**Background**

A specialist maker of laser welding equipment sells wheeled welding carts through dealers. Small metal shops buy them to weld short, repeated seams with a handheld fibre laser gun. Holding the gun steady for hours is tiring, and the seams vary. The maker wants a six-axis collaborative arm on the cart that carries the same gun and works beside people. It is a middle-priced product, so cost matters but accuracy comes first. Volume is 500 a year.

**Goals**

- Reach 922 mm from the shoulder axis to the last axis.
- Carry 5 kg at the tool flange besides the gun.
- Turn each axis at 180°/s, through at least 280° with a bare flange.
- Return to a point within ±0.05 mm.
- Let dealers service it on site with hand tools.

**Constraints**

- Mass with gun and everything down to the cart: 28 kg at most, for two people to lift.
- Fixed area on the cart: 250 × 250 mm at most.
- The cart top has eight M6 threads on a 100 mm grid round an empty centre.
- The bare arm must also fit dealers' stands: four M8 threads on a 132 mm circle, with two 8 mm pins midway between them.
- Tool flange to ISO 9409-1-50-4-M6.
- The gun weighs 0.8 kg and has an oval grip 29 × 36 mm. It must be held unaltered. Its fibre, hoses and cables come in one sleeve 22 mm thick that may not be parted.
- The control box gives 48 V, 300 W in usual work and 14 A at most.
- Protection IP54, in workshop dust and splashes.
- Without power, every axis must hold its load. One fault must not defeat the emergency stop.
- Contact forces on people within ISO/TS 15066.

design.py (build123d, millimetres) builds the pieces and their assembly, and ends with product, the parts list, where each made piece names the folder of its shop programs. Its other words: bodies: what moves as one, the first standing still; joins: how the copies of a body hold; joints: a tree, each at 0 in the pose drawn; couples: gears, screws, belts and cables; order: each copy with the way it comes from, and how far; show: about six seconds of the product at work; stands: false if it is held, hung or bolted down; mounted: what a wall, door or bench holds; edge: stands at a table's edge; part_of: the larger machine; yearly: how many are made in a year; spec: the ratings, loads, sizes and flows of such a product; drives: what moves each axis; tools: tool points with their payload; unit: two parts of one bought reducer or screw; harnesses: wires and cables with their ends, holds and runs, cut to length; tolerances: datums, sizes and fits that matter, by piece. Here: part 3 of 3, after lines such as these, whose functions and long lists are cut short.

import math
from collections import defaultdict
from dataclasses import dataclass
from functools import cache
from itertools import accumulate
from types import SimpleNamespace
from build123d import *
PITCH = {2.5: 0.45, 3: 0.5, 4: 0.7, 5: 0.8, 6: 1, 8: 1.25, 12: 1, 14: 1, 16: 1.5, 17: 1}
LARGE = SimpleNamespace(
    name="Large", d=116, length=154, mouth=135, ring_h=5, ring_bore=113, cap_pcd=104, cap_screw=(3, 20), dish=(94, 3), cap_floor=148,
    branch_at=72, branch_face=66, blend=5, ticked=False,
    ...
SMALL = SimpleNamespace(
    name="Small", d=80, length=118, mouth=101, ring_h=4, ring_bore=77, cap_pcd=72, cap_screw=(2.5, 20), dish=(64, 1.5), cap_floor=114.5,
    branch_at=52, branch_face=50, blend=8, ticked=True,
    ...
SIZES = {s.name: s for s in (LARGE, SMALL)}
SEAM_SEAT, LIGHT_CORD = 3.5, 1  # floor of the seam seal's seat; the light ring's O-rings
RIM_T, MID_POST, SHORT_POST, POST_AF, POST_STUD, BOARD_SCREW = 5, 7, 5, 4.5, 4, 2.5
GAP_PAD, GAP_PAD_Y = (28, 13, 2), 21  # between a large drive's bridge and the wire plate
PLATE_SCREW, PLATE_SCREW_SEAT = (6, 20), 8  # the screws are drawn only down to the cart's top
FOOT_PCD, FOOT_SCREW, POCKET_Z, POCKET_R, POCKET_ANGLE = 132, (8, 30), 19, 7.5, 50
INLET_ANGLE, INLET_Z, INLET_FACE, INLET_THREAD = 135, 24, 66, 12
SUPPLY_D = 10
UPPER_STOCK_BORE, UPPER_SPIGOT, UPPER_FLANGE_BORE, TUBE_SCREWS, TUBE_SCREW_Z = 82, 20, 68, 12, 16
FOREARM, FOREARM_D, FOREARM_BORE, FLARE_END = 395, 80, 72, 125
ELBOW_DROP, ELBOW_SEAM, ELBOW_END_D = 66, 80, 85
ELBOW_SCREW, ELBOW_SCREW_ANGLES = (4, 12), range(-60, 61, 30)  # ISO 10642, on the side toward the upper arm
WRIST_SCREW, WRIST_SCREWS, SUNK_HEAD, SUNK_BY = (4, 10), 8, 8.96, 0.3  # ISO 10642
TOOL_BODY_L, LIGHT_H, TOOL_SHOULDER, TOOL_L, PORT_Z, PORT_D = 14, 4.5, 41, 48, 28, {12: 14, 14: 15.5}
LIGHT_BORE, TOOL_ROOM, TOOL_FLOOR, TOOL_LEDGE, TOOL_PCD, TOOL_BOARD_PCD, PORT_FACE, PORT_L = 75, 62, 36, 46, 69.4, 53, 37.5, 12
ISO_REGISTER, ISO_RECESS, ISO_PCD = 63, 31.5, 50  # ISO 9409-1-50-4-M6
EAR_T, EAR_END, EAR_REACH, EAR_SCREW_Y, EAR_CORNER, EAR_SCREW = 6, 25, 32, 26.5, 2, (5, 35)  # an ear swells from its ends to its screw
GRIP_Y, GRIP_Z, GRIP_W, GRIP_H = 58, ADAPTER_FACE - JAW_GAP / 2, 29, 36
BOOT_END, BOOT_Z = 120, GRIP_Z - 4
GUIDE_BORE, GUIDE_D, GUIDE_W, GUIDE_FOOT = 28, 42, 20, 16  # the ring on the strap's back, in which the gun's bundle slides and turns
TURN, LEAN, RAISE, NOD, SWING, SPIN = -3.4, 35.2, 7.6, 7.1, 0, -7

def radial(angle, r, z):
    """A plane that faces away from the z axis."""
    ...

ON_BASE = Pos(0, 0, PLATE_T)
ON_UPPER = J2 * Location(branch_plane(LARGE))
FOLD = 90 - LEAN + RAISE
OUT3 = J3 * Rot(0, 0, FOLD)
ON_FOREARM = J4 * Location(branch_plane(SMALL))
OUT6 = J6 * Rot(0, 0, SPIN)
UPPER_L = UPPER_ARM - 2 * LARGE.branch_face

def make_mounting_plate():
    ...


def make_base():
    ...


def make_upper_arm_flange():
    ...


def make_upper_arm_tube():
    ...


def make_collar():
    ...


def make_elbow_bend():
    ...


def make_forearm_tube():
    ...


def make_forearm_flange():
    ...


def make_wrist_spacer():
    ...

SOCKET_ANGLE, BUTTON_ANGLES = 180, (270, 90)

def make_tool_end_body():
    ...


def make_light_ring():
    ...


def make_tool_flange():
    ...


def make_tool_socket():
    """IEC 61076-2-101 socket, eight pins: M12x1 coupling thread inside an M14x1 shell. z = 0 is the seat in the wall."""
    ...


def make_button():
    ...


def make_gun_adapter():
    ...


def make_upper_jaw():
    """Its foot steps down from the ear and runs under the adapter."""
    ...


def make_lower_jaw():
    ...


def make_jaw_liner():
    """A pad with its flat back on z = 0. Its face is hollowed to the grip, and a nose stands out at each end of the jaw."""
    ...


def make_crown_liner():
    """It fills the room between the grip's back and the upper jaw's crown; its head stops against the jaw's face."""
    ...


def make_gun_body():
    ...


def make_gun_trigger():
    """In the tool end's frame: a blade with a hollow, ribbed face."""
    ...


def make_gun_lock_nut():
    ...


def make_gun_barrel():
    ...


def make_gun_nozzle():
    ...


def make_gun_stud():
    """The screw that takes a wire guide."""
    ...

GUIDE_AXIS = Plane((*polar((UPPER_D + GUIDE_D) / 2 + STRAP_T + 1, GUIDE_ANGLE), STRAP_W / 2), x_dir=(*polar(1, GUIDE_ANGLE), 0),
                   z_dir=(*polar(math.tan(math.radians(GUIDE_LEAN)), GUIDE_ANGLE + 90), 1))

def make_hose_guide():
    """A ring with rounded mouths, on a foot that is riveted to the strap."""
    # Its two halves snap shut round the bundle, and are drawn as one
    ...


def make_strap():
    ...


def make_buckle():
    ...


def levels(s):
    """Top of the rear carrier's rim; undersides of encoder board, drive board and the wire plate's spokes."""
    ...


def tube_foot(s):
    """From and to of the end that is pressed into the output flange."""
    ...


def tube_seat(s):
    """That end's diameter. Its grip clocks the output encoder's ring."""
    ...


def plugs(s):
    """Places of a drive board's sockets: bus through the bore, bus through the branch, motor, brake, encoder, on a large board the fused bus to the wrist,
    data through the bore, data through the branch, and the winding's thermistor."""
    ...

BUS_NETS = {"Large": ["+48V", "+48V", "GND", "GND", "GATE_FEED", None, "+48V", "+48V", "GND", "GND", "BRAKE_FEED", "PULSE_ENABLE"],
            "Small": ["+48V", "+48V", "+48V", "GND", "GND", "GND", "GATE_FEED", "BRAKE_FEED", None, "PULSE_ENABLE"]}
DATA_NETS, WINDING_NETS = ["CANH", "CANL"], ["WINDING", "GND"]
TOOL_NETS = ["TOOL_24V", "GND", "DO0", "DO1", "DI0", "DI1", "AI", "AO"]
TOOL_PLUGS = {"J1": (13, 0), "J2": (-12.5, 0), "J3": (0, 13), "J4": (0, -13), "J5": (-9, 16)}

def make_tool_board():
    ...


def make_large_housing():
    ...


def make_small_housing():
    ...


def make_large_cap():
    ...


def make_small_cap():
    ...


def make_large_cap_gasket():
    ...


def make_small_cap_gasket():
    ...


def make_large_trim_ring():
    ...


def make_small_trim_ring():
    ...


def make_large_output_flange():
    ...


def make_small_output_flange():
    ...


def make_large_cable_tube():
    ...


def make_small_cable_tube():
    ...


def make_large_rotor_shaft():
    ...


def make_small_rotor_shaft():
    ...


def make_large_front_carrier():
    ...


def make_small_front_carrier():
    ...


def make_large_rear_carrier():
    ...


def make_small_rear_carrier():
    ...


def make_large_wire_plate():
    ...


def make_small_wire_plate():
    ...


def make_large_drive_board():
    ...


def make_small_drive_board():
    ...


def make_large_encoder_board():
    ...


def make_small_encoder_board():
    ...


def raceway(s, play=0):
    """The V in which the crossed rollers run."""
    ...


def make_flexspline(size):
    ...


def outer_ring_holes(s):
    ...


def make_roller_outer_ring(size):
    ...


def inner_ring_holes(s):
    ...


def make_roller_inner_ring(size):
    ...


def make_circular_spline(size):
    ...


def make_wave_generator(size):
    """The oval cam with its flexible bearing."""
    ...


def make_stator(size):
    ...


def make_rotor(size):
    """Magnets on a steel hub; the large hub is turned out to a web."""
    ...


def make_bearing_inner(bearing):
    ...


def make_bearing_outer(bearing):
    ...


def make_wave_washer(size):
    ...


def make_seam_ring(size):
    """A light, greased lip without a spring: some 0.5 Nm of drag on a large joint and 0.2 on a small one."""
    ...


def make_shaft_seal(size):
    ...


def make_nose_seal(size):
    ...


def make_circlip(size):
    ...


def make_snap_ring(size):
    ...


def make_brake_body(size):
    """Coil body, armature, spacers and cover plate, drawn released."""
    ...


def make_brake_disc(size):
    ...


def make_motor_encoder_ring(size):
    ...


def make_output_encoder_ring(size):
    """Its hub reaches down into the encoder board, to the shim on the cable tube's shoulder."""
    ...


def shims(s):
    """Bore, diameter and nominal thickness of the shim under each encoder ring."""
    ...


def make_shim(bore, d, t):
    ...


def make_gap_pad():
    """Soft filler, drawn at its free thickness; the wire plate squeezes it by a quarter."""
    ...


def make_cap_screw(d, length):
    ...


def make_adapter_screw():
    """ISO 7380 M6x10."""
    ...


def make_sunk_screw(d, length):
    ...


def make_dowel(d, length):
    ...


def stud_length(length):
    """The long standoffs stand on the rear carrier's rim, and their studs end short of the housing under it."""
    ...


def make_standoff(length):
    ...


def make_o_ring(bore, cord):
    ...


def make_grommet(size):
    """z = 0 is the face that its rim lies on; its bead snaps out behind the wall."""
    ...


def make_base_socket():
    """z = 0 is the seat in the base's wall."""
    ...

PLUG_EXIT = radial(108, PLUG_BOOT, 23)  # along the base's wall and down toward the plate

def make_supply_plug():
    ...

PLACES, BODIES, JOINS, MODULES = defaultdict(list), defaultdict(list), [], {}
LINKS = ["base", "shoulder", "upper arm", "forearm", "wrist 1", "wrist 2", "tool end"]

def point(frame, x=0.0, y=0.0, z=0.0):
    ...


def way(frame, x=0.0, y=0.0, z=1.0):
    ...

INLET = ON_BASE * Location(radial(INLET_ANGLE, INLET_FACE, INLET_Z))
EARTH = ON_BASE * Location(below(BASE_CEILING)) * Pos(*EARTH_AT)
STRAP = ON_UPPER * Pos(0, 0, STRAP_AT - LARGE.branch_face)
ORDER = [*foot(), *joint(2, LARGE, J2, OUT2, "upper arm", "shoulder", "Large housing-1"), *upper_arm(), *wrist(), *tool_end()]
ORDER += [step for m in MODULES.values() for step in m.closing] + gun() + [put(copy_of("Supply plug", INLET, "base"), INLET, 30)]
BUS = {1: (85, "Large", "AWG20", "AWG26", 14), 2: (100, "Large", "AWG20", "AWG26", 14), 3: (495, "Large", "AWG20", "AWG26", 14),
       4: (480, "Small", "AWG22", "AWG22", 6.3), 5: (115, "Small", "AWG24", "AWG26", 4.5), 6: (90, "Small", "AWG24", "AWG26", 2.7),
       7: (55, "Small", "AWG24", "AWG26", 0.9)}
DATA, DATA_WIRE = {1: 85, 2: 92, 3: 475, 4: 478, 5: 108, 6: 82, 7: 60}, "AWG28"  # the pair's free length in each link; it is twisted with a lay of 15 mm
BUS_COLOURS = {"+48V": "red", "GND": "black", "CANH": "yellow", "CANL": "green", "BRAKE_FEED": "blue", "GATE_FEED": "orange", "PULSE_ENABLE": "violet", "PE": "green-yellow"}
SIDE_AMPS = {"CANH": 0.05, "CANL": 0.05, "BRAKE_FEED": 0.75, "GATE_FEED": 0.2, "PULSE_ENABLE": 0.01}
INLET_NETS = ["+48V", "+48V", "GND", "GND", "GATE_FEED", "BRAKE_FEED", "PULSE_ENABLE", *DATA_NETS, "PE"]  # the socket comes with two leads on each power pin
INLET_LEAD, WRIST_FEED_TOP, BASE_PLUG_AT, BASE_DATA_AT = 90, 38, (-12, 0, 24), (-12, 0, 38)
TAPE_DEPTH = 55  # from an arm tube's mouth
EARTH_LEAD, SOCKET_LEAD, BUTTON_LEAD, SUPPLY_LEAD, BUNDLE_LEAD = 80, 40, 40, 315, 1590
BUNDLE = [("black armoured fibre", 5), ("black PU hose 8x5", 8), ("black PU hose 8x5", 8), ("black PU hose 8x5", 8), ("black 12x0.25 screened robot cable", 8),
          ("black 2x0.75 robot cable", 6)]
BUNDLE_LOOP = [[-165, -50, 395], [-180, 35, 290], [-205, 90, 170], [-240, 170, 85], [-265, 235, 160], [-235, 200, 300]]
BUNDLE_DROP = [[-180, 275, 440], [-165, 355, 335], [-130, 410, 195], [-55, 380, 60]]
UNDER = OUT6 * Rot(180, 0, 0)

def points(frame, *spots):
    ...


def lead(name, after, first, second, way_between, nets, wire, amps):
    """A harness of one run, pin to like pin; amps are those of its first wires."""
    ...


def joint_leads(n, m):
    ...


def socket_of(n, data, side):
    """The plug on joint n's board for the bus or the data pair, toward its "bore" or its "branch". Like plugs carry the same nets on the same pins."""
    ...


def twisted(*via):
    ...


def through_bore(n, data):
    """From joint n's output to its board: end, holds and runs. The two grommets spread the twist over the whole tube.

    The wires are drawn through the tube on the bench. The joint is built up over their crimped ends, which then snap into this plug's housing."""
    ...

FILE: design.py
def into_branch(n, data):
    """The way from joint n's socket round the boards' straight side into the branch; the data pair keeps to its own side."""
    s = MODULES[n].s
    edge, (x, y), (_, encoder_z, drive_z, _) = (s.branch_flat + s.mouth_d / 2) / 2, plugs(s)[socket_of(n, data, "branch")["ref"]], levels(s)
    if data:
        return points(MODULES[n].at, ((x + edge) / 2 - 1, y + 1, drive_z + 15), (edge - 1, y + 3, drive_z + 8), (edge - 1, y + 4, drive_z), (edge + 3, y / 2, encoder_z - 12),
                      (s.branch_face - 9, -4, s.seat[1] + 6))
    return points(MODULES[n].at, ((x + edge) / 2, 3, s.cap_floor - 3), (edge - 1, 6, s.mouth), (edge + 1, 5, drive_z), (edge + 3, 2, encoder_z - 12),
                  (s.branch_face - 9, 0, s.seat[1] + 6))


def bus_wires(n, data, a, b):
    _, kind, power, other, amps = BUS[n]
    nets, other = (DATA_NETS, DATA_WIRE) if data else (BUS_NETS[kind], other)
    return [["WRIST_48V>+48V" if (n, net) == (4, "+48V") else net, f"{a}.{k}", f"{b}.{k}", f"{other if net in SIDE_AMPS else power} PTFE flex {BUS_COLOURS[net]}",
             SIDE_AMPS.get(net, round(amps / nets.count(net), 2))] for k, net in enumerate(nets, 1) if net]


def bus(n, data, after, ends, holds, runs, start, way_there):
    """One length of the bus or of the data pair; its last run goes from start through the link."""
    return {"name": f"{'Data' if data else 'Bus'} {n}", "after": after, "ends": ends, "holds": holds, "wires": bus_wires(n, data, *ends),
            "runs": [*runs, twisted(start, DATA[n] if data else BUS[n][0], *way_there, "far")]}


def over_joint(n, data, joint_number, far, way_there, plugged=None):
    """A joint's own harness. Its tail has a finished plug, which passes the straight side of the neighbour's boards, or the tool board's bore."""
    ends, holds, runs = through_bore(joint_number, data)
    return bus(n, data, MODULES[joint_number].gear_done, ends | {"far": far | {"after": plugged or f"@J{joint_number} gear"}}, holds, runs, "link", way_there)


def to_branch(n, data, joint_number, neighbour, first=(), plugged=None):
    return over_joint(n, data, joint_number, socket_of(neighbour, data, "branch"), [*first, *into_branch(neighbour, data)[::-1]], plugged)


def base_pair(data):
    """The place of a plug pair in the base, its half on J1's tail and its half on the base socket's leads."""
    at, kind, tail, inlet = (BASE_DATA_AT, "JST SM 2", "Data 1.far", "Inlet.data") if data else (BASE_PLUG_AT, "Micro-Fit 2x6", "Bus 1.far", "Inlet.pair")
    place = ON_BASE * Rot(0, 0, INLET_ANGLE) * Pos(*at)
    plug = {"by": kind, "body": "base", "at": point(place), "row": way(place, 1, 0, 0)}
    return place, plug | {"out": way(place, 0, -1, 0), "mates": inlet}, plug | {"out": way(place, 0, 1, 0), "mates": tail, "fitted_in_place": True, "after": "@J1 gear"}


def inlet():
    def leads(data, end):
        return [[net, f"socket.{INLET_NETS.index(net) + 1 + k % INLET_NETS.count(net)}", *rest] for k, (net, _, *rest) in enumerate(bus_wires(1, data, "socket", end))]

    (power_at, _, power), (data_at, _, data) = base_pair(False), base_pair(True)
    socket = {"on": "Base socket-1", "by": "lead", "at": point(INLET, z=-INLET_THREAD), "out": way(INLET, z=-1), "row": way(INLET, 0, 1, 0), "pitch": 1.4}
    earth = {"on": "Screw M4x8-1", "by": "ring M4", "at": point(EARTH), "out": way(EARTH, 1, 0, 0), "row": way(EARTH)}
    return {"name": "Inlet", "after": "Screw M4x8-1", "ends": {"socket": socket, "pair": power, "data": data, "earth": earth},
            "runs": [twisted("socket", INLET_LEAD, point(power_at, 20, 28, 0), "pair"), twisted("socket", INLET_LEAD, point(data_at, 20, 28, -2), "data"),
                     ["socket", EARTH_LEAD, point(ON_BASE, -15, 12, 46), "earth"]],
            "wires": [*leads(False, "pair"), *leads(True, "data"), ["PE", f"socket.{len(INLET_NETS)}", "earth.1", "AWG16 PTFE flex green-yellow"]]}


def tool_leads():
    def port(copy, angle, pitch):
        back = OUT6 * Location(radial(angle, PORT_FACE - PORT_L, -PORT_Z))
        return {"on": copy, "by": "lead", "at": point(back), "out": way(back, z=-1), "row": way(back, 0, 1, 0), "pitch": pitch}

    board = [{"board": "Tool board-1", "ref": ref} for ref in ("J2", "J3", "J4")]
    return [lead("Tool socket", "Light ring-1", port("Tool socket-1", SOCKET_ANGLE, 1), board[0], [SOCKET_LEAD], TOOL_NETS, "AWG26 PTFE", [1.5] * 2),
            *(lead(f"Button {k}", "Light ring-1", port(f"Button-{k}", BUTTON_ANGLES[k - 1], 2), board[k], [BUTTON_LEAD], [net, "GND"], "AWG28 PTFE", [0.001])
              for k, net in ((1, "GUIDE"), (2, "TEACH")))]


def taped(harness, tube, frame, r, z, before):
    """Tapes the harness's last run inside an arm tube's mouth while that is still open; before is the free length up to there."""
    harness["holds"]["tape"] = {"by": "tape", "on": tube, "at": point(frame, r, 0, z), "along": way(frame), "after": tube}
    via = harness["runs"][-1]["via"]
    via[-6:-6] = ["tape", via[1] - before]
    via[1] = before
    return harness


def chain(data):
    """The seven lengths of the bus, or of the data pair, from the base to the tool board."""
    (pair, tail, _), aside = base_pair(data), Rot(0, 0, 20 * data)
    upper = {"near": socket_of(2, data, "branch"), "far": socket_of(3, data, "branch") | {"after": "Collar-2"}}
    tool = "J5" if data else "J1"
    x, y = TOOL_PLUGS[tool]
    return [
        over_joint(1, data, 1, tail, points(pair, (5, -28, 14))),
        to_branch(2, data, 2, 1),
        taped(bus(3, data, "Upper arm tube-1", upper, {}, [], "near", [*into_branch(2, data), *into_branch(3, data)[::-1]]),
              "Upper arm tube-1", ON_UPPER * aside, UPPER_STOCK_BORE / 2 - (1.4 if data else 3.1), UPPER_L - TAPE_DEPTH, 324 if data else 334),
        taped(to_branch(4, data, 3, 4, points(OUT3, (20, 0, -45), (ELBOW_SEAM, 0, -ELBOW_DROP)), f"Wrist screw-{WRIST_SCREWS}"),
              "Forearm tube-1", ON_FOREARM * aside, FOREARM_BORE / 2 - (2.4 if data else 3.7), TAPE_DEPTH, 340),
        to_branch(5, data, 4, 5),
        to_branch(6, data, 5, 6),
        over_joint(7, data, 6, {"board": "Tool board-1", "ref": tool}, points(UNDER, (0, y / 4, TOOL_BODY_L + 8), (x / 2, y / 2, TOOL_FLOOR - 3)), "Light ring-1"),
    ]


SUPPLY_EXIT, GUIDE = INLET * Location(PLUG_EXIT), STRAP * Location(GUIDE_AXIS)

HARNESSES = [
    *(harness for n, m in MODULES.items() for harness in joint_leads(n, m)),
    inlet(),
    *chain(data=False),
    *chain(data=True),
    *tool_leads(),
    {"name": "Supply", "after": "Supply plug-1",
     "ends": {"base": {"on": "Base socket-1", "drawn": "Supply plug-1", "by": f"M17 {len(INLET_NETS)}", "at": point(SUPPLY_EXIT), "out": way(SUPPLY_EXIT)},
              "box": {"by": "open", "at": [188, 95, -100], "out": [0, 0, 1]}},
     "runs": [["base", SUPPLY_LEAD, [0, 98, 22], [100, 92, 21], [147, 95, 8], [172, 95, -24], "box"]],
     "cables": [{"kind": "10x1.0 screened hybrid robot cable, CANH and CANL as a twisted 120 ohm pair in a screen of their own", "d": SUPPLY_D, "from": "box", "to": "base",
                 "cores": [[net, str(k), str(k), BUS_COLOURS[net] + " 0.25 mm2" * (net in SIDE_AMPS), SIDE_AMPS.get(net, 0 if net == "PE" else BUS[1][4] / 2)]
                           for k, net in enumerate(INLET_NETS, 1)]}]},
    # Only the gun grips its bundle. It slides and turns in the hose guide and goes on, unclamped, for some 10 m to the laser source,
    # so far poses draw length through the guide and the wrist's twist spreads over all of it. At rest it cocks in the ring, which keeps the loop.
    {"name": "Gun bundle",
     "ends": {"gun": {"on": "Gun body-1", "by": "mould", "at": point(OUT6, BOOT_END, GRIP_Y, BOOT_Z), "out": way(OUT6, 1, 0, 0)},  # a QBH plug and fittings under a boot
              "source": {"by": "open", "at": [25, 300, -45], "out": [-0.5, 0.35, 0.8]}},
     "runs": [{"via": ["gun", BUNDLE_LEAD, *BUNDLE_LOOP, point(GUIDE, z=-GUIDE_W), point(GUIDE, z=GUIDE_W), *BUNDLE_DROP, "source"], "cover": "sleeve"}],
     "cables": [{"kind": kind, "d": d, "from": "source", "to": "gun"} for kind, d in BUNDLE]},
]

# ---------------------------------------------------------------- pieces

WHITE, BARE, ANODISED, PAD_ORANGE = "#eeeeec paint", "aluminium", "anodised aluminium", "#d9661e plastic"
AL6061, AL7075, A356 = "aluminium 6061-T6", "aluminium 7075-T6", "aluminium A356"  # the castings are treated to T6, and their threads are two diameters long


def made(**kinds):
    return {name.replace("_", " ").capitalize(): {"folder": name, "material": material, "finish": finish} for name, (material, finish) in kinds.items()}


def bought(name, grams, finish="steel", material="steel", **more):
    return {"bought": name, "grams": grams, "finish": finish, "material": material, **more}


def thread(d, x, y, z0, z1, male=False):
    return {"male": male, "d": d, "pitch": PITCH[d], "from": [x, y, z0], "to": [x, y, z1]}


def joint_pieces(s, motor, brake, grams):
    gear, rubber = f"strain wave reducer SHG-{s.gear_size}-{s.ratio} with crossed roller bearing", ("black rubber", "rubber NBR")
    taps, keepers, (number, bore, d, w) = inner_ring_holes(s), outer_ring_holes(s), s.bearing
    nonius = "magnetic nonius encoder ring on a steel hub, {} pole pairs of {} mm poles, {} mm"
    bearing = {"bought": f"BEARING {number}"} if s is SMALL else bought(f"ball bearing {number}-2RS {bore}x{d}x{w}", 12)
    tail = "ball bearing {}-ZZ {}x{}x{}".format(*s.tail_bearing)
    kinds = dict(housing=(A356, WHITE), cap=(AL6061, WHITE), trim_ring=("ABS", "#f05a14 plastic"), output_flange=(AL7075, ANODISED), cap_gasket=("foam", "black foam"),
                 cable_tube=("stainless steel 304", "stainless steel"), rotor_shaft=("alloy steel 42CrMo4", "blackened steel"), front_carrier=(AL7075, BARE),
                 rear_carrier=(AL7075, BARE), wire_plate=(AL6061, BARE),
                 drive_board=("FR4", "green plastic"), encoder_board=("FR4", "green plastic"))
    units = {
        "flexspline": bought(gear, grams["flexspline"]),
        "roller bearing outer ring": bought(gear, grams["outer"], threads=[thread(keepers.d, x, y, s.brim[1], s.brim[1] + keepers.depth) for x, y in keepers.spots]),
        "roller bearing inner ring": bought(gear, grams["inner"], threads=[thread(taps.d, x, y, s.spline[1], s.spline[1] - taps.depth) for x, y in taps.spots]),
        "circular spline": bought(gear, grams["spline"]),
        "wave generator": bought(gear, grams["wave"]),
        "stator": bought(motor, grams["stator"], "copper"),
        "rotor": bought(motor, grams["rotor"], "nickel"),
        "brake body": bought(brake, grams["brake"], "zinc steel"),
        "brake disc": bought(brake, grams["disc"], "blackened steel"),
        "motor encoder ring": bought(nonius.format(*s.motor_ring), grams["rings"][0], "blackened steel"),
        "output encoder ring": bought(nonius.format(*s.output_ring), grams["rings"][1], "blackened steel"),
        "bearing inner ring": bearing,
        "bearing outer ring": bearing,
        "tail bearing inner ring": bought(tail, grams["tail"][0]),
        "tail bearing outer ring": bought(tail, grams["tail"][1]),
        **{f"{ring} ring shim": bought(f"precision shim ring {a:g}x{b:g}, picked from 0.1 to {2 * t - 0.1:g} thick", round((b * b - a * a) * t / 160, 1)) for ring, (a, b, t) in shims(s).items()},
        "wave washer": bought(f"wave spring washer for a {d} mm bearing", round(d * d / 1500, 1), "blackened steel", "spring steel", flexible=True),
        "circlip": bought(f"circlip DIN 471 {s.hub_d}x{s.clip[1]}", grams["clip"], "blackened steel", "spring steel", flexible=True),
        "snap ring": bought(f"snap ring for bores BR {d}", grams["clip"], "blackened steel", "spring steel", flexible=True),
        "shaft seal": bought(f"shaft lip seal G {bore}x{s.seal[0]}x{s.seal[1]}", 2, *rubber),
        "nose seal": bought("shaft lip seal G {}x{}x{}".format(*s.nose), 1.5, *rubber),
        "grommet": bought(f"slit cable grommet {s.grommet[0]} mm", 1, *rubber),
        "seam ring": bought("thin-section shaft lip seal {}x{}x{}".format(*s.seam_seal), round(s.seam_seal[0] / 30), *rubber),
        "cap screw": {"bought": "ISO4762 M{:g}x{}".format(*s.cap_screw), "finish": "stainless steel"},
    }
    return made(**{f"{s.name.lower()}_{kind}": how for kind, how in kinds.items()}) | {f"{s.name} {kind}": unit for kind, unit in units.items()}


GUN_UNIT, STRAP_UNIT = "handheld fibre laser welding gun 2 kW, QBH", "webbing strap with buckle and hose guide"  # 2 kW of beam; the water-cooled grip stays hand-warm
PIECES = {
    **made(mounting_plate=(AL6061, ANODISED), base=(AL6061, WHITE), upper_arm_tube=(AL6061, WHITE), upper_arm_flange=(AL6061, BARE), collar=("rubber EPDM", "#8b8e96 plastic"),
           elbow_bend=(A356, WHITE), forearm_tube=(AL6061, WHITE), forearm_flange=(AL6061, BARE), wrist_spacer=(AL6061, WHITE),
           tool_end_body=(AL6061, ANODISED), tool_flange=(AL6061, ANODISED), light_ring=("PC", "#d2f7d8 plastic"), tool_board=("FR4", "green plastic"),
           gun_adapter=(AL6061, BARE), upper_jaw=(AL7075, ANODISED), lower_jaw=(AL7075, ANODISED), jaw_liner=("ABS", PAD_ORANGE), crown_liner=("ABS", PAD_ORANGE)),
    **joint_pieces(LARGE, "frameless servo motor 76 mm, 48 V 560 W, 1.5 Nm, with winding thermistor", "spring-applied brake 72 mm, 48 V 7 W, 1.5 Nm",
                   dict(flexspline=115, outer=430, inner=370, spline=190, wave=160, stator=360, rotor=165, brake=270, disc=50, rings=(26, 16), clip=3, tail=(2, 4))),
    **joint_pieces(SMALL, "frameless servo motor 50 mm, 48 V 85 W, 0.27 Nm, with winding thermistor", "spring-applied brake 48 mm, 48 V 5 W, 0.35 Nm",
                   dict(flexspline=40, outer=135, inner=110, spline=45, wave=30, stator=110, rotor=25, brake=90, disc=22, rings=(21, 9), clip=0.8, tail=(0.6, 1.4))),
    "Thermal pad": bought("self-adhesive thermal gap pad {}x{}x{}, conductivity 3".format(*GAP_PAD), 2, "grey rubber", "silicone"),
    "Tool socket": bought("M12 flush socket with M14x1 shell, 8 pins, A-coded, 30 V 2 A", 10, "nickel", "brass",
                          threads=[thread(14, 0, 0, 0, -8, male=True), thread(12, 0, 0, 2, -6.5)]),
    "Button": bought("flush metal push button 12 mm, 24 V 0.1 A", 8, "stainless steel", threads=[thread(12, 0, 0, 0, -7, male=True)]),
    "Base socket": bought("M17 panel socket with leads, 10 pins, 63 V 9 A a pin", 22, "nickel", "brass",
                          threads=[thread(16, 0, 0, 0, -INLET_THREAD, male=True), thread(17, 0, 0, 4, 12, male=True)]),
    "Supply plug": bought("M17 angled plug, 10 pins, 63 V 9 A a pin", 25, "black plastic", "zinc", threads=[thread(17, 0, 0, 4, 12)]),
    "Gun body": bought(GUN_UNIT, 640, "#1f1f23 plastic", "aluminium"),
    "Gun trigger": bought(GUN_UNIT, 4, "#7f909c plastic", "ABS"),
    "Gun lock nut": bought(GUN_UNIT, 45, "stainless steel", "stainless steel"),
    "Gun barrel": bought(GUN_UNIT, 60, "stainless steel", "stainless steel"),
    "Gun nozzle": bought(GUN_UNIT, 18, "copper", "copper"),
    "Gun stud": bought(GUN_UNIT, 1, "stainless steel", "stainless steel"),
    "Strap": bought(STRAP_UNIT, 12, "black fabric", "fabric"),
    "Buckle": bought(STRAP_UNIT, 3, "chrome"),
    "Hose guide": bought(STRAP_UNIT, 17, "black plastic", "PA6"),
    "Light ring seal": {"bought": f"ORING {LIGHT_BORE}x{LIGHT_CORD}"},
    "Wrist screw": {"bought": "ISO10642 M{}x{}".format(*WRIST_SCREW), "finish": "stainless steel"},
    "Tube screw": {"bought": "ISO10642 M{}x{}".format(*WRIST_SCREW), "finish": "stainless steel"},
    "Elbow screw": {"bought": "ISO10642 M{}x{}".format(*ELBOW_SCREW), "finish": "stainless steel"},
    "Plate screw": bought("socket head screw M{}x{}".format(*PLATE_SCREW), 6, "stainless steel", "stainless steel", hosted=True,
                          threads=[thread(PLATE_SCREW[0], 0, 0, 0, -PLATE_SCREW_SEAT, male=True)]),
    "Adapter screw": {"bought": "ISO7380 M6x10"},
    "Foot screw": {"bought": "ISO4762 M{}x{}".format(*FOOT_SCREW), "finish": "blackened steel"},
    **{name: {"bought": name.replace("Screw", "ISO4762"), "finish": "zinc steel"} for name in PLACES if name.startswith("Screw")},
    **{name: {"bought": name.replace("Dowel", "ISO2338")} for name in PLACES if name.startswith("Dowel")},
    **{f"Standoff {n}": bought(f"hexagon standoff M2.5 x {n}, male and female, stud {stud_length(n)} long", round(0.14 * n, 1), "brass", "brass",
                               threads=[thread(BOARD_SCREW, 0, 0, 0, -stud_length(n), male=True), thread(BOARD_SCREW, 0, 0, n, n - POST_STUD - 1)])
       for n in (SHORT_POST, MID_POST, SMALL.post, LARGE.post)},
}

# Each axis: half its travel, where the pose lies in that travel, continuous and peak torque.
# Large: 1.5 Nm x 120 x 0.75 = 135 Nm from the motor; the gear bears 140 on average, 217 in repeated peaks and 395 in a stop.
# Small: 0.27 Nm x 100 x 0.65 = 17 Nm from the motor; the gear bears 14 on average, 36 in repeated peaks and 70 in a stop.
# The travel is the bare arm's; the controller keeps it off the plate, the cart and the gun's bundle.
AXES = {1: (175, TURN, 135, 200), 2: (175, LEAN, 135, 200), 3: (160, FOLD - 180, 135, 200),
        4: (175, RAISE - NOD, 14, 28), 5: (175, SWING - 90, 14, 28), 6: (175, SPIN, 14, 28)}

# J1 to J6 for a fillet weld round the near side of an upright 60 mm pipe, 560 mm in front of the base and 250 mm above the cart.
APPROACH, RETREAT = (34.8, -47.2, 31.1, -3.5, 13.9, -105.1), (-24.9, -34.2, 15.1, -12.5, -15.0, 95.2)
WELD = [(31.6, -48.9, 24.0, -13.1, 14.2, -101.8), (34.5, -40.5, 13.2, -18.3, 14.9, -90.4), (36.4, -31.6, 3.3, -22.6, 14.9, -77.8),
        (36.4, -22.4, -5.4, -25.7, 14.2, -63.4), (33.7, -13.8, -12.2, -27.8, 12.1, -46.3), (26.6, -7.6, -16.5, -29.7, 8.1, -25.3),
        (15.0, -6.1, -17.7, -31.6, 1.9, -0.4), (1.7, -10.1, -15.6, -32.8, -5.0, 26.1), (-9.6, -17.6, -10.4, -31.5, -10.6, 51.0),
        (-16.9, -26.3, -2.7, -28.0, -13.7, 72.6), (-20.9, -35.2, 6.8, -23.0, -14.9, 91.1)]


def move(angles, seconds, **how):
    return {"move": {f"J{n}": angle for n, angle in enumerate(angles, 1)}, "seconds": seconds, **how}


if __name__ == "__main__":
    assembly = Compound(children=[
        *[at * make_mounting_plate() for at in PLACES["Mounting plate"]],  # Mounting plate
        *[at * make_base() for at in PLACES["Base"]],  # Base
        *[at * make_upper_arm_tube() for at in PLACES["Upper arm tube"]],  # Upper arm tube
        *[at * make_upper_arm_flange() for at in PLACES["Upper arm flange"]],  # Upper arm flange
        *[at * make_collar() for at in PLACES["Collar"]],  # Collar
        *[at * make_elbow_bend() for at in PLACES["Elbow bend"]],  # Elbow bend
        *[at * make_forearm_tube() for at in PLACES["Forearm tube"]],  # Forearm tube
        *[at * make_forearm_flange() for at in PLACES["Forearm flange"]],  # Forearm flange
        *[at * make_wrist_spacer() for at in PLACES["Wrist spacer"]],  # Wrist spacer
        *[at * make_tool_end_body() for at in PLACES["Tool end body"]],  # Tool end body
        *[at * make_tool_board() for at in PLACES["Tool board"]],  # Tool board
        *[at * make_light_ring() for at in PLACES["Light ring"]],  # Light ring
        *[at * make_o_ring(LIGHT_BORE, LIGHT_CORD) for at in PLACES["Light ring seal"]],  # Light ring seal
        *[at * make_tool_flange() for at in PLACES["Tool flange"]],  # Tool flange
        *[at * make_tool_socket() for at in PLACES["Tool socket"]],  # Tool socket
        *[at * make_button() for at in PLACES["Button"]],  # Button
        *[at * make_base_socket() for at in PLACES["Base socket"]],  # Base socket
        *[at * make_supply_plug() for at in PLACES["Supply plug"]],  # Supply plug
        *[at * make_gun_adapter() for at in PLACES["Gun adapter"]],  # Gun adapter
        *[at * make_upper_jaw() for at in PLACES["Upper jaw"]],  # Upper jaw
        *[at * make_lower_jaw() for at in PLACES["Lower jaw"]],  # Lower jaw
        *[at * make_jaw_liner() for at in PLACES["Jaw liner"]],  # Jaw liner
        *[at * make_crown_liner() for at in PLACES["Crown liner"]],  # Crown liner
        *[at * make_gun_body() for at in PLACES["Gun body"]],  # Gun body
        *[at * make_gun_trigger() for at in PLACES["Gun trigger"]],  # Gun trigger
        *[at * make_gun_lock_nut() for at in PLACES["Gun lock nut"]],  # Gun lock nut
        *[at * make_gun_barrel() for at in PLACES["Gun barrel"]],  # Gun barrel
        *[at * make_gun_nozzle() for at in PLACES["Gun nozzle"]],  # Gun nozzle
        *[at * make_gun_stud() for at in PLACES["Gun stud"]],  # Gun stud
        *[at * make_strap() for at in PLACES["Strap"]],  # Strap
        *[at * make_buckle() for at in PLACES["Buckle"]],  # Buckle
        *[at * make_hose_guide() for at in PLACES["Hose guide"]],  # Hose guide
        *[at * make_adapter_screw() for at in PLACES["Adapter screw"]],  # Adapter screw
        *[at * make_sunk_screw(*WRIST_SCREW) for at in PLACES["Wrist screw"]],  # Wrist screw
        *[at * make_sunk_screw(*WRIST_SCREW) for at in PLACES["Tube screw"]],  # Tube screw
        *[at * make_sunk_screw(*ELBOW_SCREW) for at in PLACES["Elbow screw"]],  # Elbow screw
        *[at * make_large_housing() for at in PLACES["Large housing"]],  # Large housing
        *[at * make_large_cap() for at in PLACES["Large cap"]],  # Large cap
        *[at * make_large_trim_ring() for at in PLACES["Large trim ring"]],  # Large trim ring
        *[at * make_large_output_flange() for at in PLACES["Large output flange"]],  # Large output flange
        *[at * make_large_cable_tube() for at in PLACES["Large cable tube"]],  # Large cable tube
        *[at * make_large_rotor_shaft() for at in PLACES["Large rotor shaft"]],  # Large rotor shaft
        *[at * make_large_front_carrier() for at in PLACES["Large front carrier"]],  # Large front carrier
        *[at * make_large_rear_carrier() for at in PLACES["Large rear carrier"]],  # Large rear carrier
        *[at * make_bearing_inner(LARGE.tail_bearing) for at in PLACES["Large tail bearing inner ring"]],  # Large tail bearing inner ring
        *[at * make_bearing_outer(LARGE.tail_bearing) for at in PLACES["Large tail bearing outer ring"]],  # Large tail bearing outer ring
        *[at * make_shim(*shims(LARGE)["motor"]) for at in PLACES["Large motor ring shim"]],  # Large motor ring shim
        *[at * make_shim(*shims(LARGE)["output"]) for at in PLACES["Large output ring shim"]],  # Large output ring shim
        *[at * make_large_wire_plate() for at in PLACES["Large wire plate"]],  # Large wire plate
        *[at * make_large_drive_board() for at in PLACES["Large drive board"]],  # Large drive board
        *[at * make_large_encoder_board() for at in PLACES["Large encoder board"]],  # Large encoder board
        *[at * make_flexspline("Large") for at in PLACES["Large flexspline"]],  # Large flexspline
        *[at * make_roller_outer_ring("Large") for at in PLACES["Large roller bearing outer ring"]],  # Large roller bearing outer ring
        *[at * make_roller_inner_ring("Large") for at in PLACES["Large roller bearing inner ring"]],  # Large roller bearing inner ring
        *[at * make_circular_spline("Large") for at in PLACES["Large circular spline"]],  # Large circular spline
        *[at * make_wave_generator("Large") for at in PLACES["Large wave generator"]],  # Large wave generator
        *[at * make_stator("Large") for at in PLACES["Large stator"]],  # Large stator
        *[at * make_rotor("Large") for at in PLACES["Large rotor"]],  # Large rotor
        *[at * make_bearing_inner(LARGE.bearing) for at in PLACES["Large bearing inner ring"]],  # Large bearing inner ring
        *[at * make_bearing_outer(LARGE.bearing) for at in PLACES["Large bearing outer ring"]],  # Large bearing outer ring
        *[at * make_wave_washer("Large") for at in PLACES["Large wave washer"]],  # Large wave washer
        *[at * make_shaft_seal("Large") for at in PLACES["Large shaft seal"]],  # Large shaft seal
        *[at * make_nose_seal("Large") for at in PLACES["Large nose seal"]],  # Large nose seal
        *[at * make_circlip("Large") for at in PLACES["Large circlip"]],  # Large circlip
        *[at * make_snap_ring("Large") for at in PLACES["Large snap ring"]],  # Large snap ring
        *[at * make_brake_body("Large") for at in PLACES["Large brake body"]],  # Large brake body
        *[at * make_brake_disc("Large") for at in PLACES["Large brake disc"]],  # Large brake disc
        *[at * make_motor_encoder_ring("Large") for at in PLACES["Large motor encoder ring"]],  # Large motor encoder ring
        *[at * make_output_encoder_ring("Large") for at in PLACES["Large output encoder ring"]],  # Large output encoder ring
        *[at * make_grommet("Large") for at in PLACES["Large grommet"]],  # Large grommet
        *[at * make_seam_ring("Large") for at in PLACES["Large seam ring"]],  # Large seam ring
        *[at * make_large_cap_gasket() for at in PLACES["Large cap gasket"]],  # Large cap gasket
        *[at * make_cap_screw(*LARGE.cap_screw) for at in PLACES["Large cap screw"]],  # Large cap screw
        *[at * make_gap_pad() for at in PLACES["Thermal pad"]],  # Thermal pad
        *[at * make_small_housing() for at in PLACES["Small housing"]],  # Small housing
        *[at * make_small_cap() for at in PLACES["Small cap"]],  # Small cap
        *[at * make_small_trim_ring() for at in PLACES["Small trim ring"]],  # Small trim ring
        *[at * make_small_output_flange() for at in PLACES["Small output flange"]],  # Small output flange
        *[at * make_small_cable_tube() for at in PLACES["Small cable tube"]],  # Small cable tube
        *[at * make_small_rotor_shaft() for at in PLACES["Small rotor shaft"]],  # Small rotor shaft
        *[at * make_small_front_carrier() for at in PLACES["Small front carrier"]],  # Small front carrier
        *[at * make_small_rear_carrier() for at in PLACES["Small rear carrier"]],  # Small rear carrier
        *[at * make_bearing_inner(SMALL.tail_bearing) for at in PLACES["Small tail bearing inner ring"]],  # Small tail bearing inner ring
        *[at * make_bearing_outer(SMALL.tail_bearing) for at in PLACES["Small tail bearing outer ring"]],  # Small tail bearing outer ring
        *[at * make_shim(*shims(SMALL)["motor"]) for at in PLACES["Small motor ring shim"]],  # Small motor ring shim
        *[at * make_shim(*shims(SMALL)["output"]) for at in PLACES["Small output ring shim"]],  # Small output ring shim
        *[at * make_small_wire_plate() for at in PLACES["Small wire plate"]],  # Small wire plate
        *[at * make_small_drive_board() for at in PLACES["Small drive board"]],  # Small drive board
        *[at * make_small_encoder_board() for at in PLACES["Small encoder board"]],  # Small encoder board
        *[at * make_flexspline("Small") for at in PLACES["Small flexspline"]],  # Small flexspline
        *[at * make_roller_outer_ring("Small") for at in PLACES["Small roller bearing outer ring"]],  # Small roller bearing outer ring
        *[at * make_roller_inner_ring("Small") for at in PLACES["Small roller bearing inner ring"]],  # Small roller bearing inner ring
        *[at * make_circular_spline("Small") for at in PLACES["Small circular spline"]],  # Small circular spline
        *[at * make_wave_generator("Small") for at in PLACES["Small wave generator"]],  # Small wave generator
        *[at * make_stator("Small") for at in PLACES["Small stator"]],  # Small stator
        *[at * make_rotor("Small") for at in PLACES["Small rotor"]],  # Small rotor
        *[at * make_bearing_inner(SMALL.bearing) for at in PLACES["Small bearing inner ring"]],  # Small bearing inner ring
        *[at * make_bearing_outer(SMALL.bearing) for at in PLACES["Small bearing outer ring"]],  # Small bearing outer ring
        *[at * make_wave_washer("Small") for at in PLACES["Small wave washer"]],  # Small wave washer
        *[at * make_shaft_seal("Small") for at in PLACES["Small shaft seal"]],  # Small shaft seal
        *[at * make_nose_seal("Small") for at in PLACES["Small nose seal"]],  # Small nose seal
        *[at * make_circlip("Small") for at in PLACES["Small circlip"]],  # Small circlip
        *[at * make_snap_ring("Small") for at in PLACES["Small snap ring"]],  # Small snap ring
        *[at * make_brake_body("Small") for at in PLACES["Small brake body"]],  # Small brake body
        *[at * make_brake_disc("Small") for at in PLACES["Small brake disc"]],  # Small brake disc
        *[at * make_motor_encoder_ring("Small") for at in PLACES["Small motor encoder ring"]],  # Small motor encoder ring
        *[at * make_output_encoder_ring("Small") for at in PLACES["Small output encoder ring"]],  # Small output encoder ring
        *[at * make_grommet("Small") for at in PLACES["Small grommet"]],  # Small grommet
        *[at * make_seam_ring("Small") for at in PLACES["Small seam ring"]],  # Small seam ring
        *[at * make_small_cap_gasket() for at in PLACES["Small cap gasket"]],  # Small cap gasket
        *[at * make_cap_screw(*SMALL.cap_screw) for at in PLACES["Small cap screw"]],  # Small cap screw
        *[at * make_cap_screw(*FOOT_SCREW) for at in PLACES["Foot screw"]],  # Foot screw
        *[at * make_cap_screw(PLATE_SCREW[0], PLATE_SCREW_SEAT) for at in PLACES["Plate screw"]],  # Plate screw
        *[at * make_cap_screw(2.5, 6) for at in PLACES["Screw M2.5x6"]],  # Screw M2.5x6
        *[at * make_cap_screw(2.5, 8) for at in PLACES["Screw M2.5x8"]],  # Screw M2.5x8
        *[at * make_cap_screw(2.5, 10) for at in PLACES["Screw M2.5x10"]],  # Screw M2.5x10
        *[at * make_cap_screw(2.5, 16) for at in PLACES["Screw M2.5x16"]],  # Screw M2.5x16
        *[at * make_cap_screw(3, 20) for at in PLACES["Screw M3x20"]],  # Screw M3x20
        *[at * make_cap_screw(3, 25) for at in PLACES["Screw M3x25"]],  # Screw M3x25
        *[at * make_cap_screw(3, 30) for at in PLACES["Screw M3x30"]],  # Screw M3x30
        *[at * make_cap_screw(4, 8) for at in PLACES["Screw M4x8"]],  # Screw M4x8
        *[at * make_cap_screw(4, 16) for at in PLACES["Screw M4x16"]],  # Screw M4x16
        *[at * make_cap_screw(4, 25) for at in PLACES["Screw M4x25"]],  # Screw M4x25
        *[at * make_cap_screw(4, 35) for at in PLACES["Screw M4x35"]],  # Screw M4x35
        *[at * make_cap_screw(*EAR_SCREW) for at in PLACES["Screw M5x35"]],  # Screw M5x35
        *[at * make_cap_screw(5, 45) for at in PLACES["Screw M5x45"]],  # Screw M5x45
        *[at * make_cap_screw(6, 16) for at in PLACES["Screw M6x16"]],  # Screw M6x16
        *[at * make_dowel(3, 6) for at in PLACES["Dowel 3x6"]],  # Dowel 3x6
        *[at * make_dowel(4, 8) for at in PLACES["Dowel 4x8"]],  # Dowel 4x8
        *[at * make_dowel(6, 12) for at in PLACES["Dowel 6x12"]],  # Dowel 6x12
        *[at * make_dowel(8, 16) for at in PLACES["Dowel 8x16"]],  # Dowel 8x16
        *[at * make_standoff(SHORT_POST) for at in PLACES["Standoff 5"]],  # Standoff 5
        *[at * make_standoff(MID_POST) for at in PLACES["Standoff 7"]],  # Standoff 7
        *[at * make_standoff(SMALL.post) for at in PLACES["Standoff 20"]],  # Standoff 20
        *[at * make_standoff(LARGE.post) for at in PLACES["Standoff 22"]],  # Standoff 22
    ])

product = {
    "name": "Six-axis laser welding cobot, 5 kg, 922 mm",
    "yearly": 500,
    "pieces": PIECES,
    "bodies": dict(BODIES),
    "joins": JOINS,
    "joints": [
        *({"name": f"J{n}", "type": "hinge", "on": LINKS[n - 1], "moves": LINKS[n], "at": point(m.at, z=raceway(m.s)[1][1]), "axis": way(m.at),
           "range": [round(side * AXES[n][0] - AXES[n][1], 1) for side in (-1, 1)]} for n, m in MODULES.items()),
        *({"name": f"J{n} motor", "type": "hinge", "on": m.link, "moves": f"J{n} rotor", "at": point(m.at, z=m.s.stack[0]), "axis": way(m.at)} for n, m in MODULES.items()),
    ],
    # J1 and J2 turn their own housings; the others turn their outputs.
    "couples": [{"follows": f"J{n} motor", "drive": f"J{n}", "ratio": m.s.ratio if m.link == LINKS[n] else -m.s.ratio, "between": [m.wave, m.flexspline], "unit": True}
                for n, m in MODULES.items()],
    "drives": [{"joint": f"J{n}", "by": [m.stator, m.magnets], "rated": AXES[n][2], "peak": AXES[n][3], "speed": 180, "brake": True} for n, m in MODULES.items()],
    "tools": [{"on": "Tool flange-1", "at": point(OUT6, z=-TOOL_L), "payload_kg": 5}],
    # Both sides of each cable tube's press fit.
    "tolerances": {f"{s.name} {piece}": {"features": [{"at": [d / 2, 0, sum(tube_foot(s)) / 2], "size": size}]}
                   for s in SIZES.values() for piece, d, size in (("cable tube", tube_seat(s), "js7"), ("output flange", s.tail_bearing[1], "JS7"))},
    "harnesses": HARNESSES,
    "order": ORDER,
    "show": [{"light": True, "seconds": 0.2}, move(APPROACH, 1.2), move(WELD[0], 0.3), *(move(angles, 0.3, steady=True) for angles in WELD[1:]),
             move(RETREAT, 0.3), move([0] * 6, 1.2)],
    "stands": False,
    "mounted": ["Mounting plate-1"],
    "part_of": "laser welding cart",
    "edge": [1, 0, 150],
    # The arm's 24.2 kg, 2 kg of plate with its screws, and an estimated 1 kg of gun and clamp, all before wires.
    "spec": {"grams": 27200, "volts": 48, "watts": 300, "ip": 54, "mates": [["Tool flange-1", f"PCD {ISO_PCD}"], ["Base-1", f"PCD {FOOT_PCD}"]]},
}
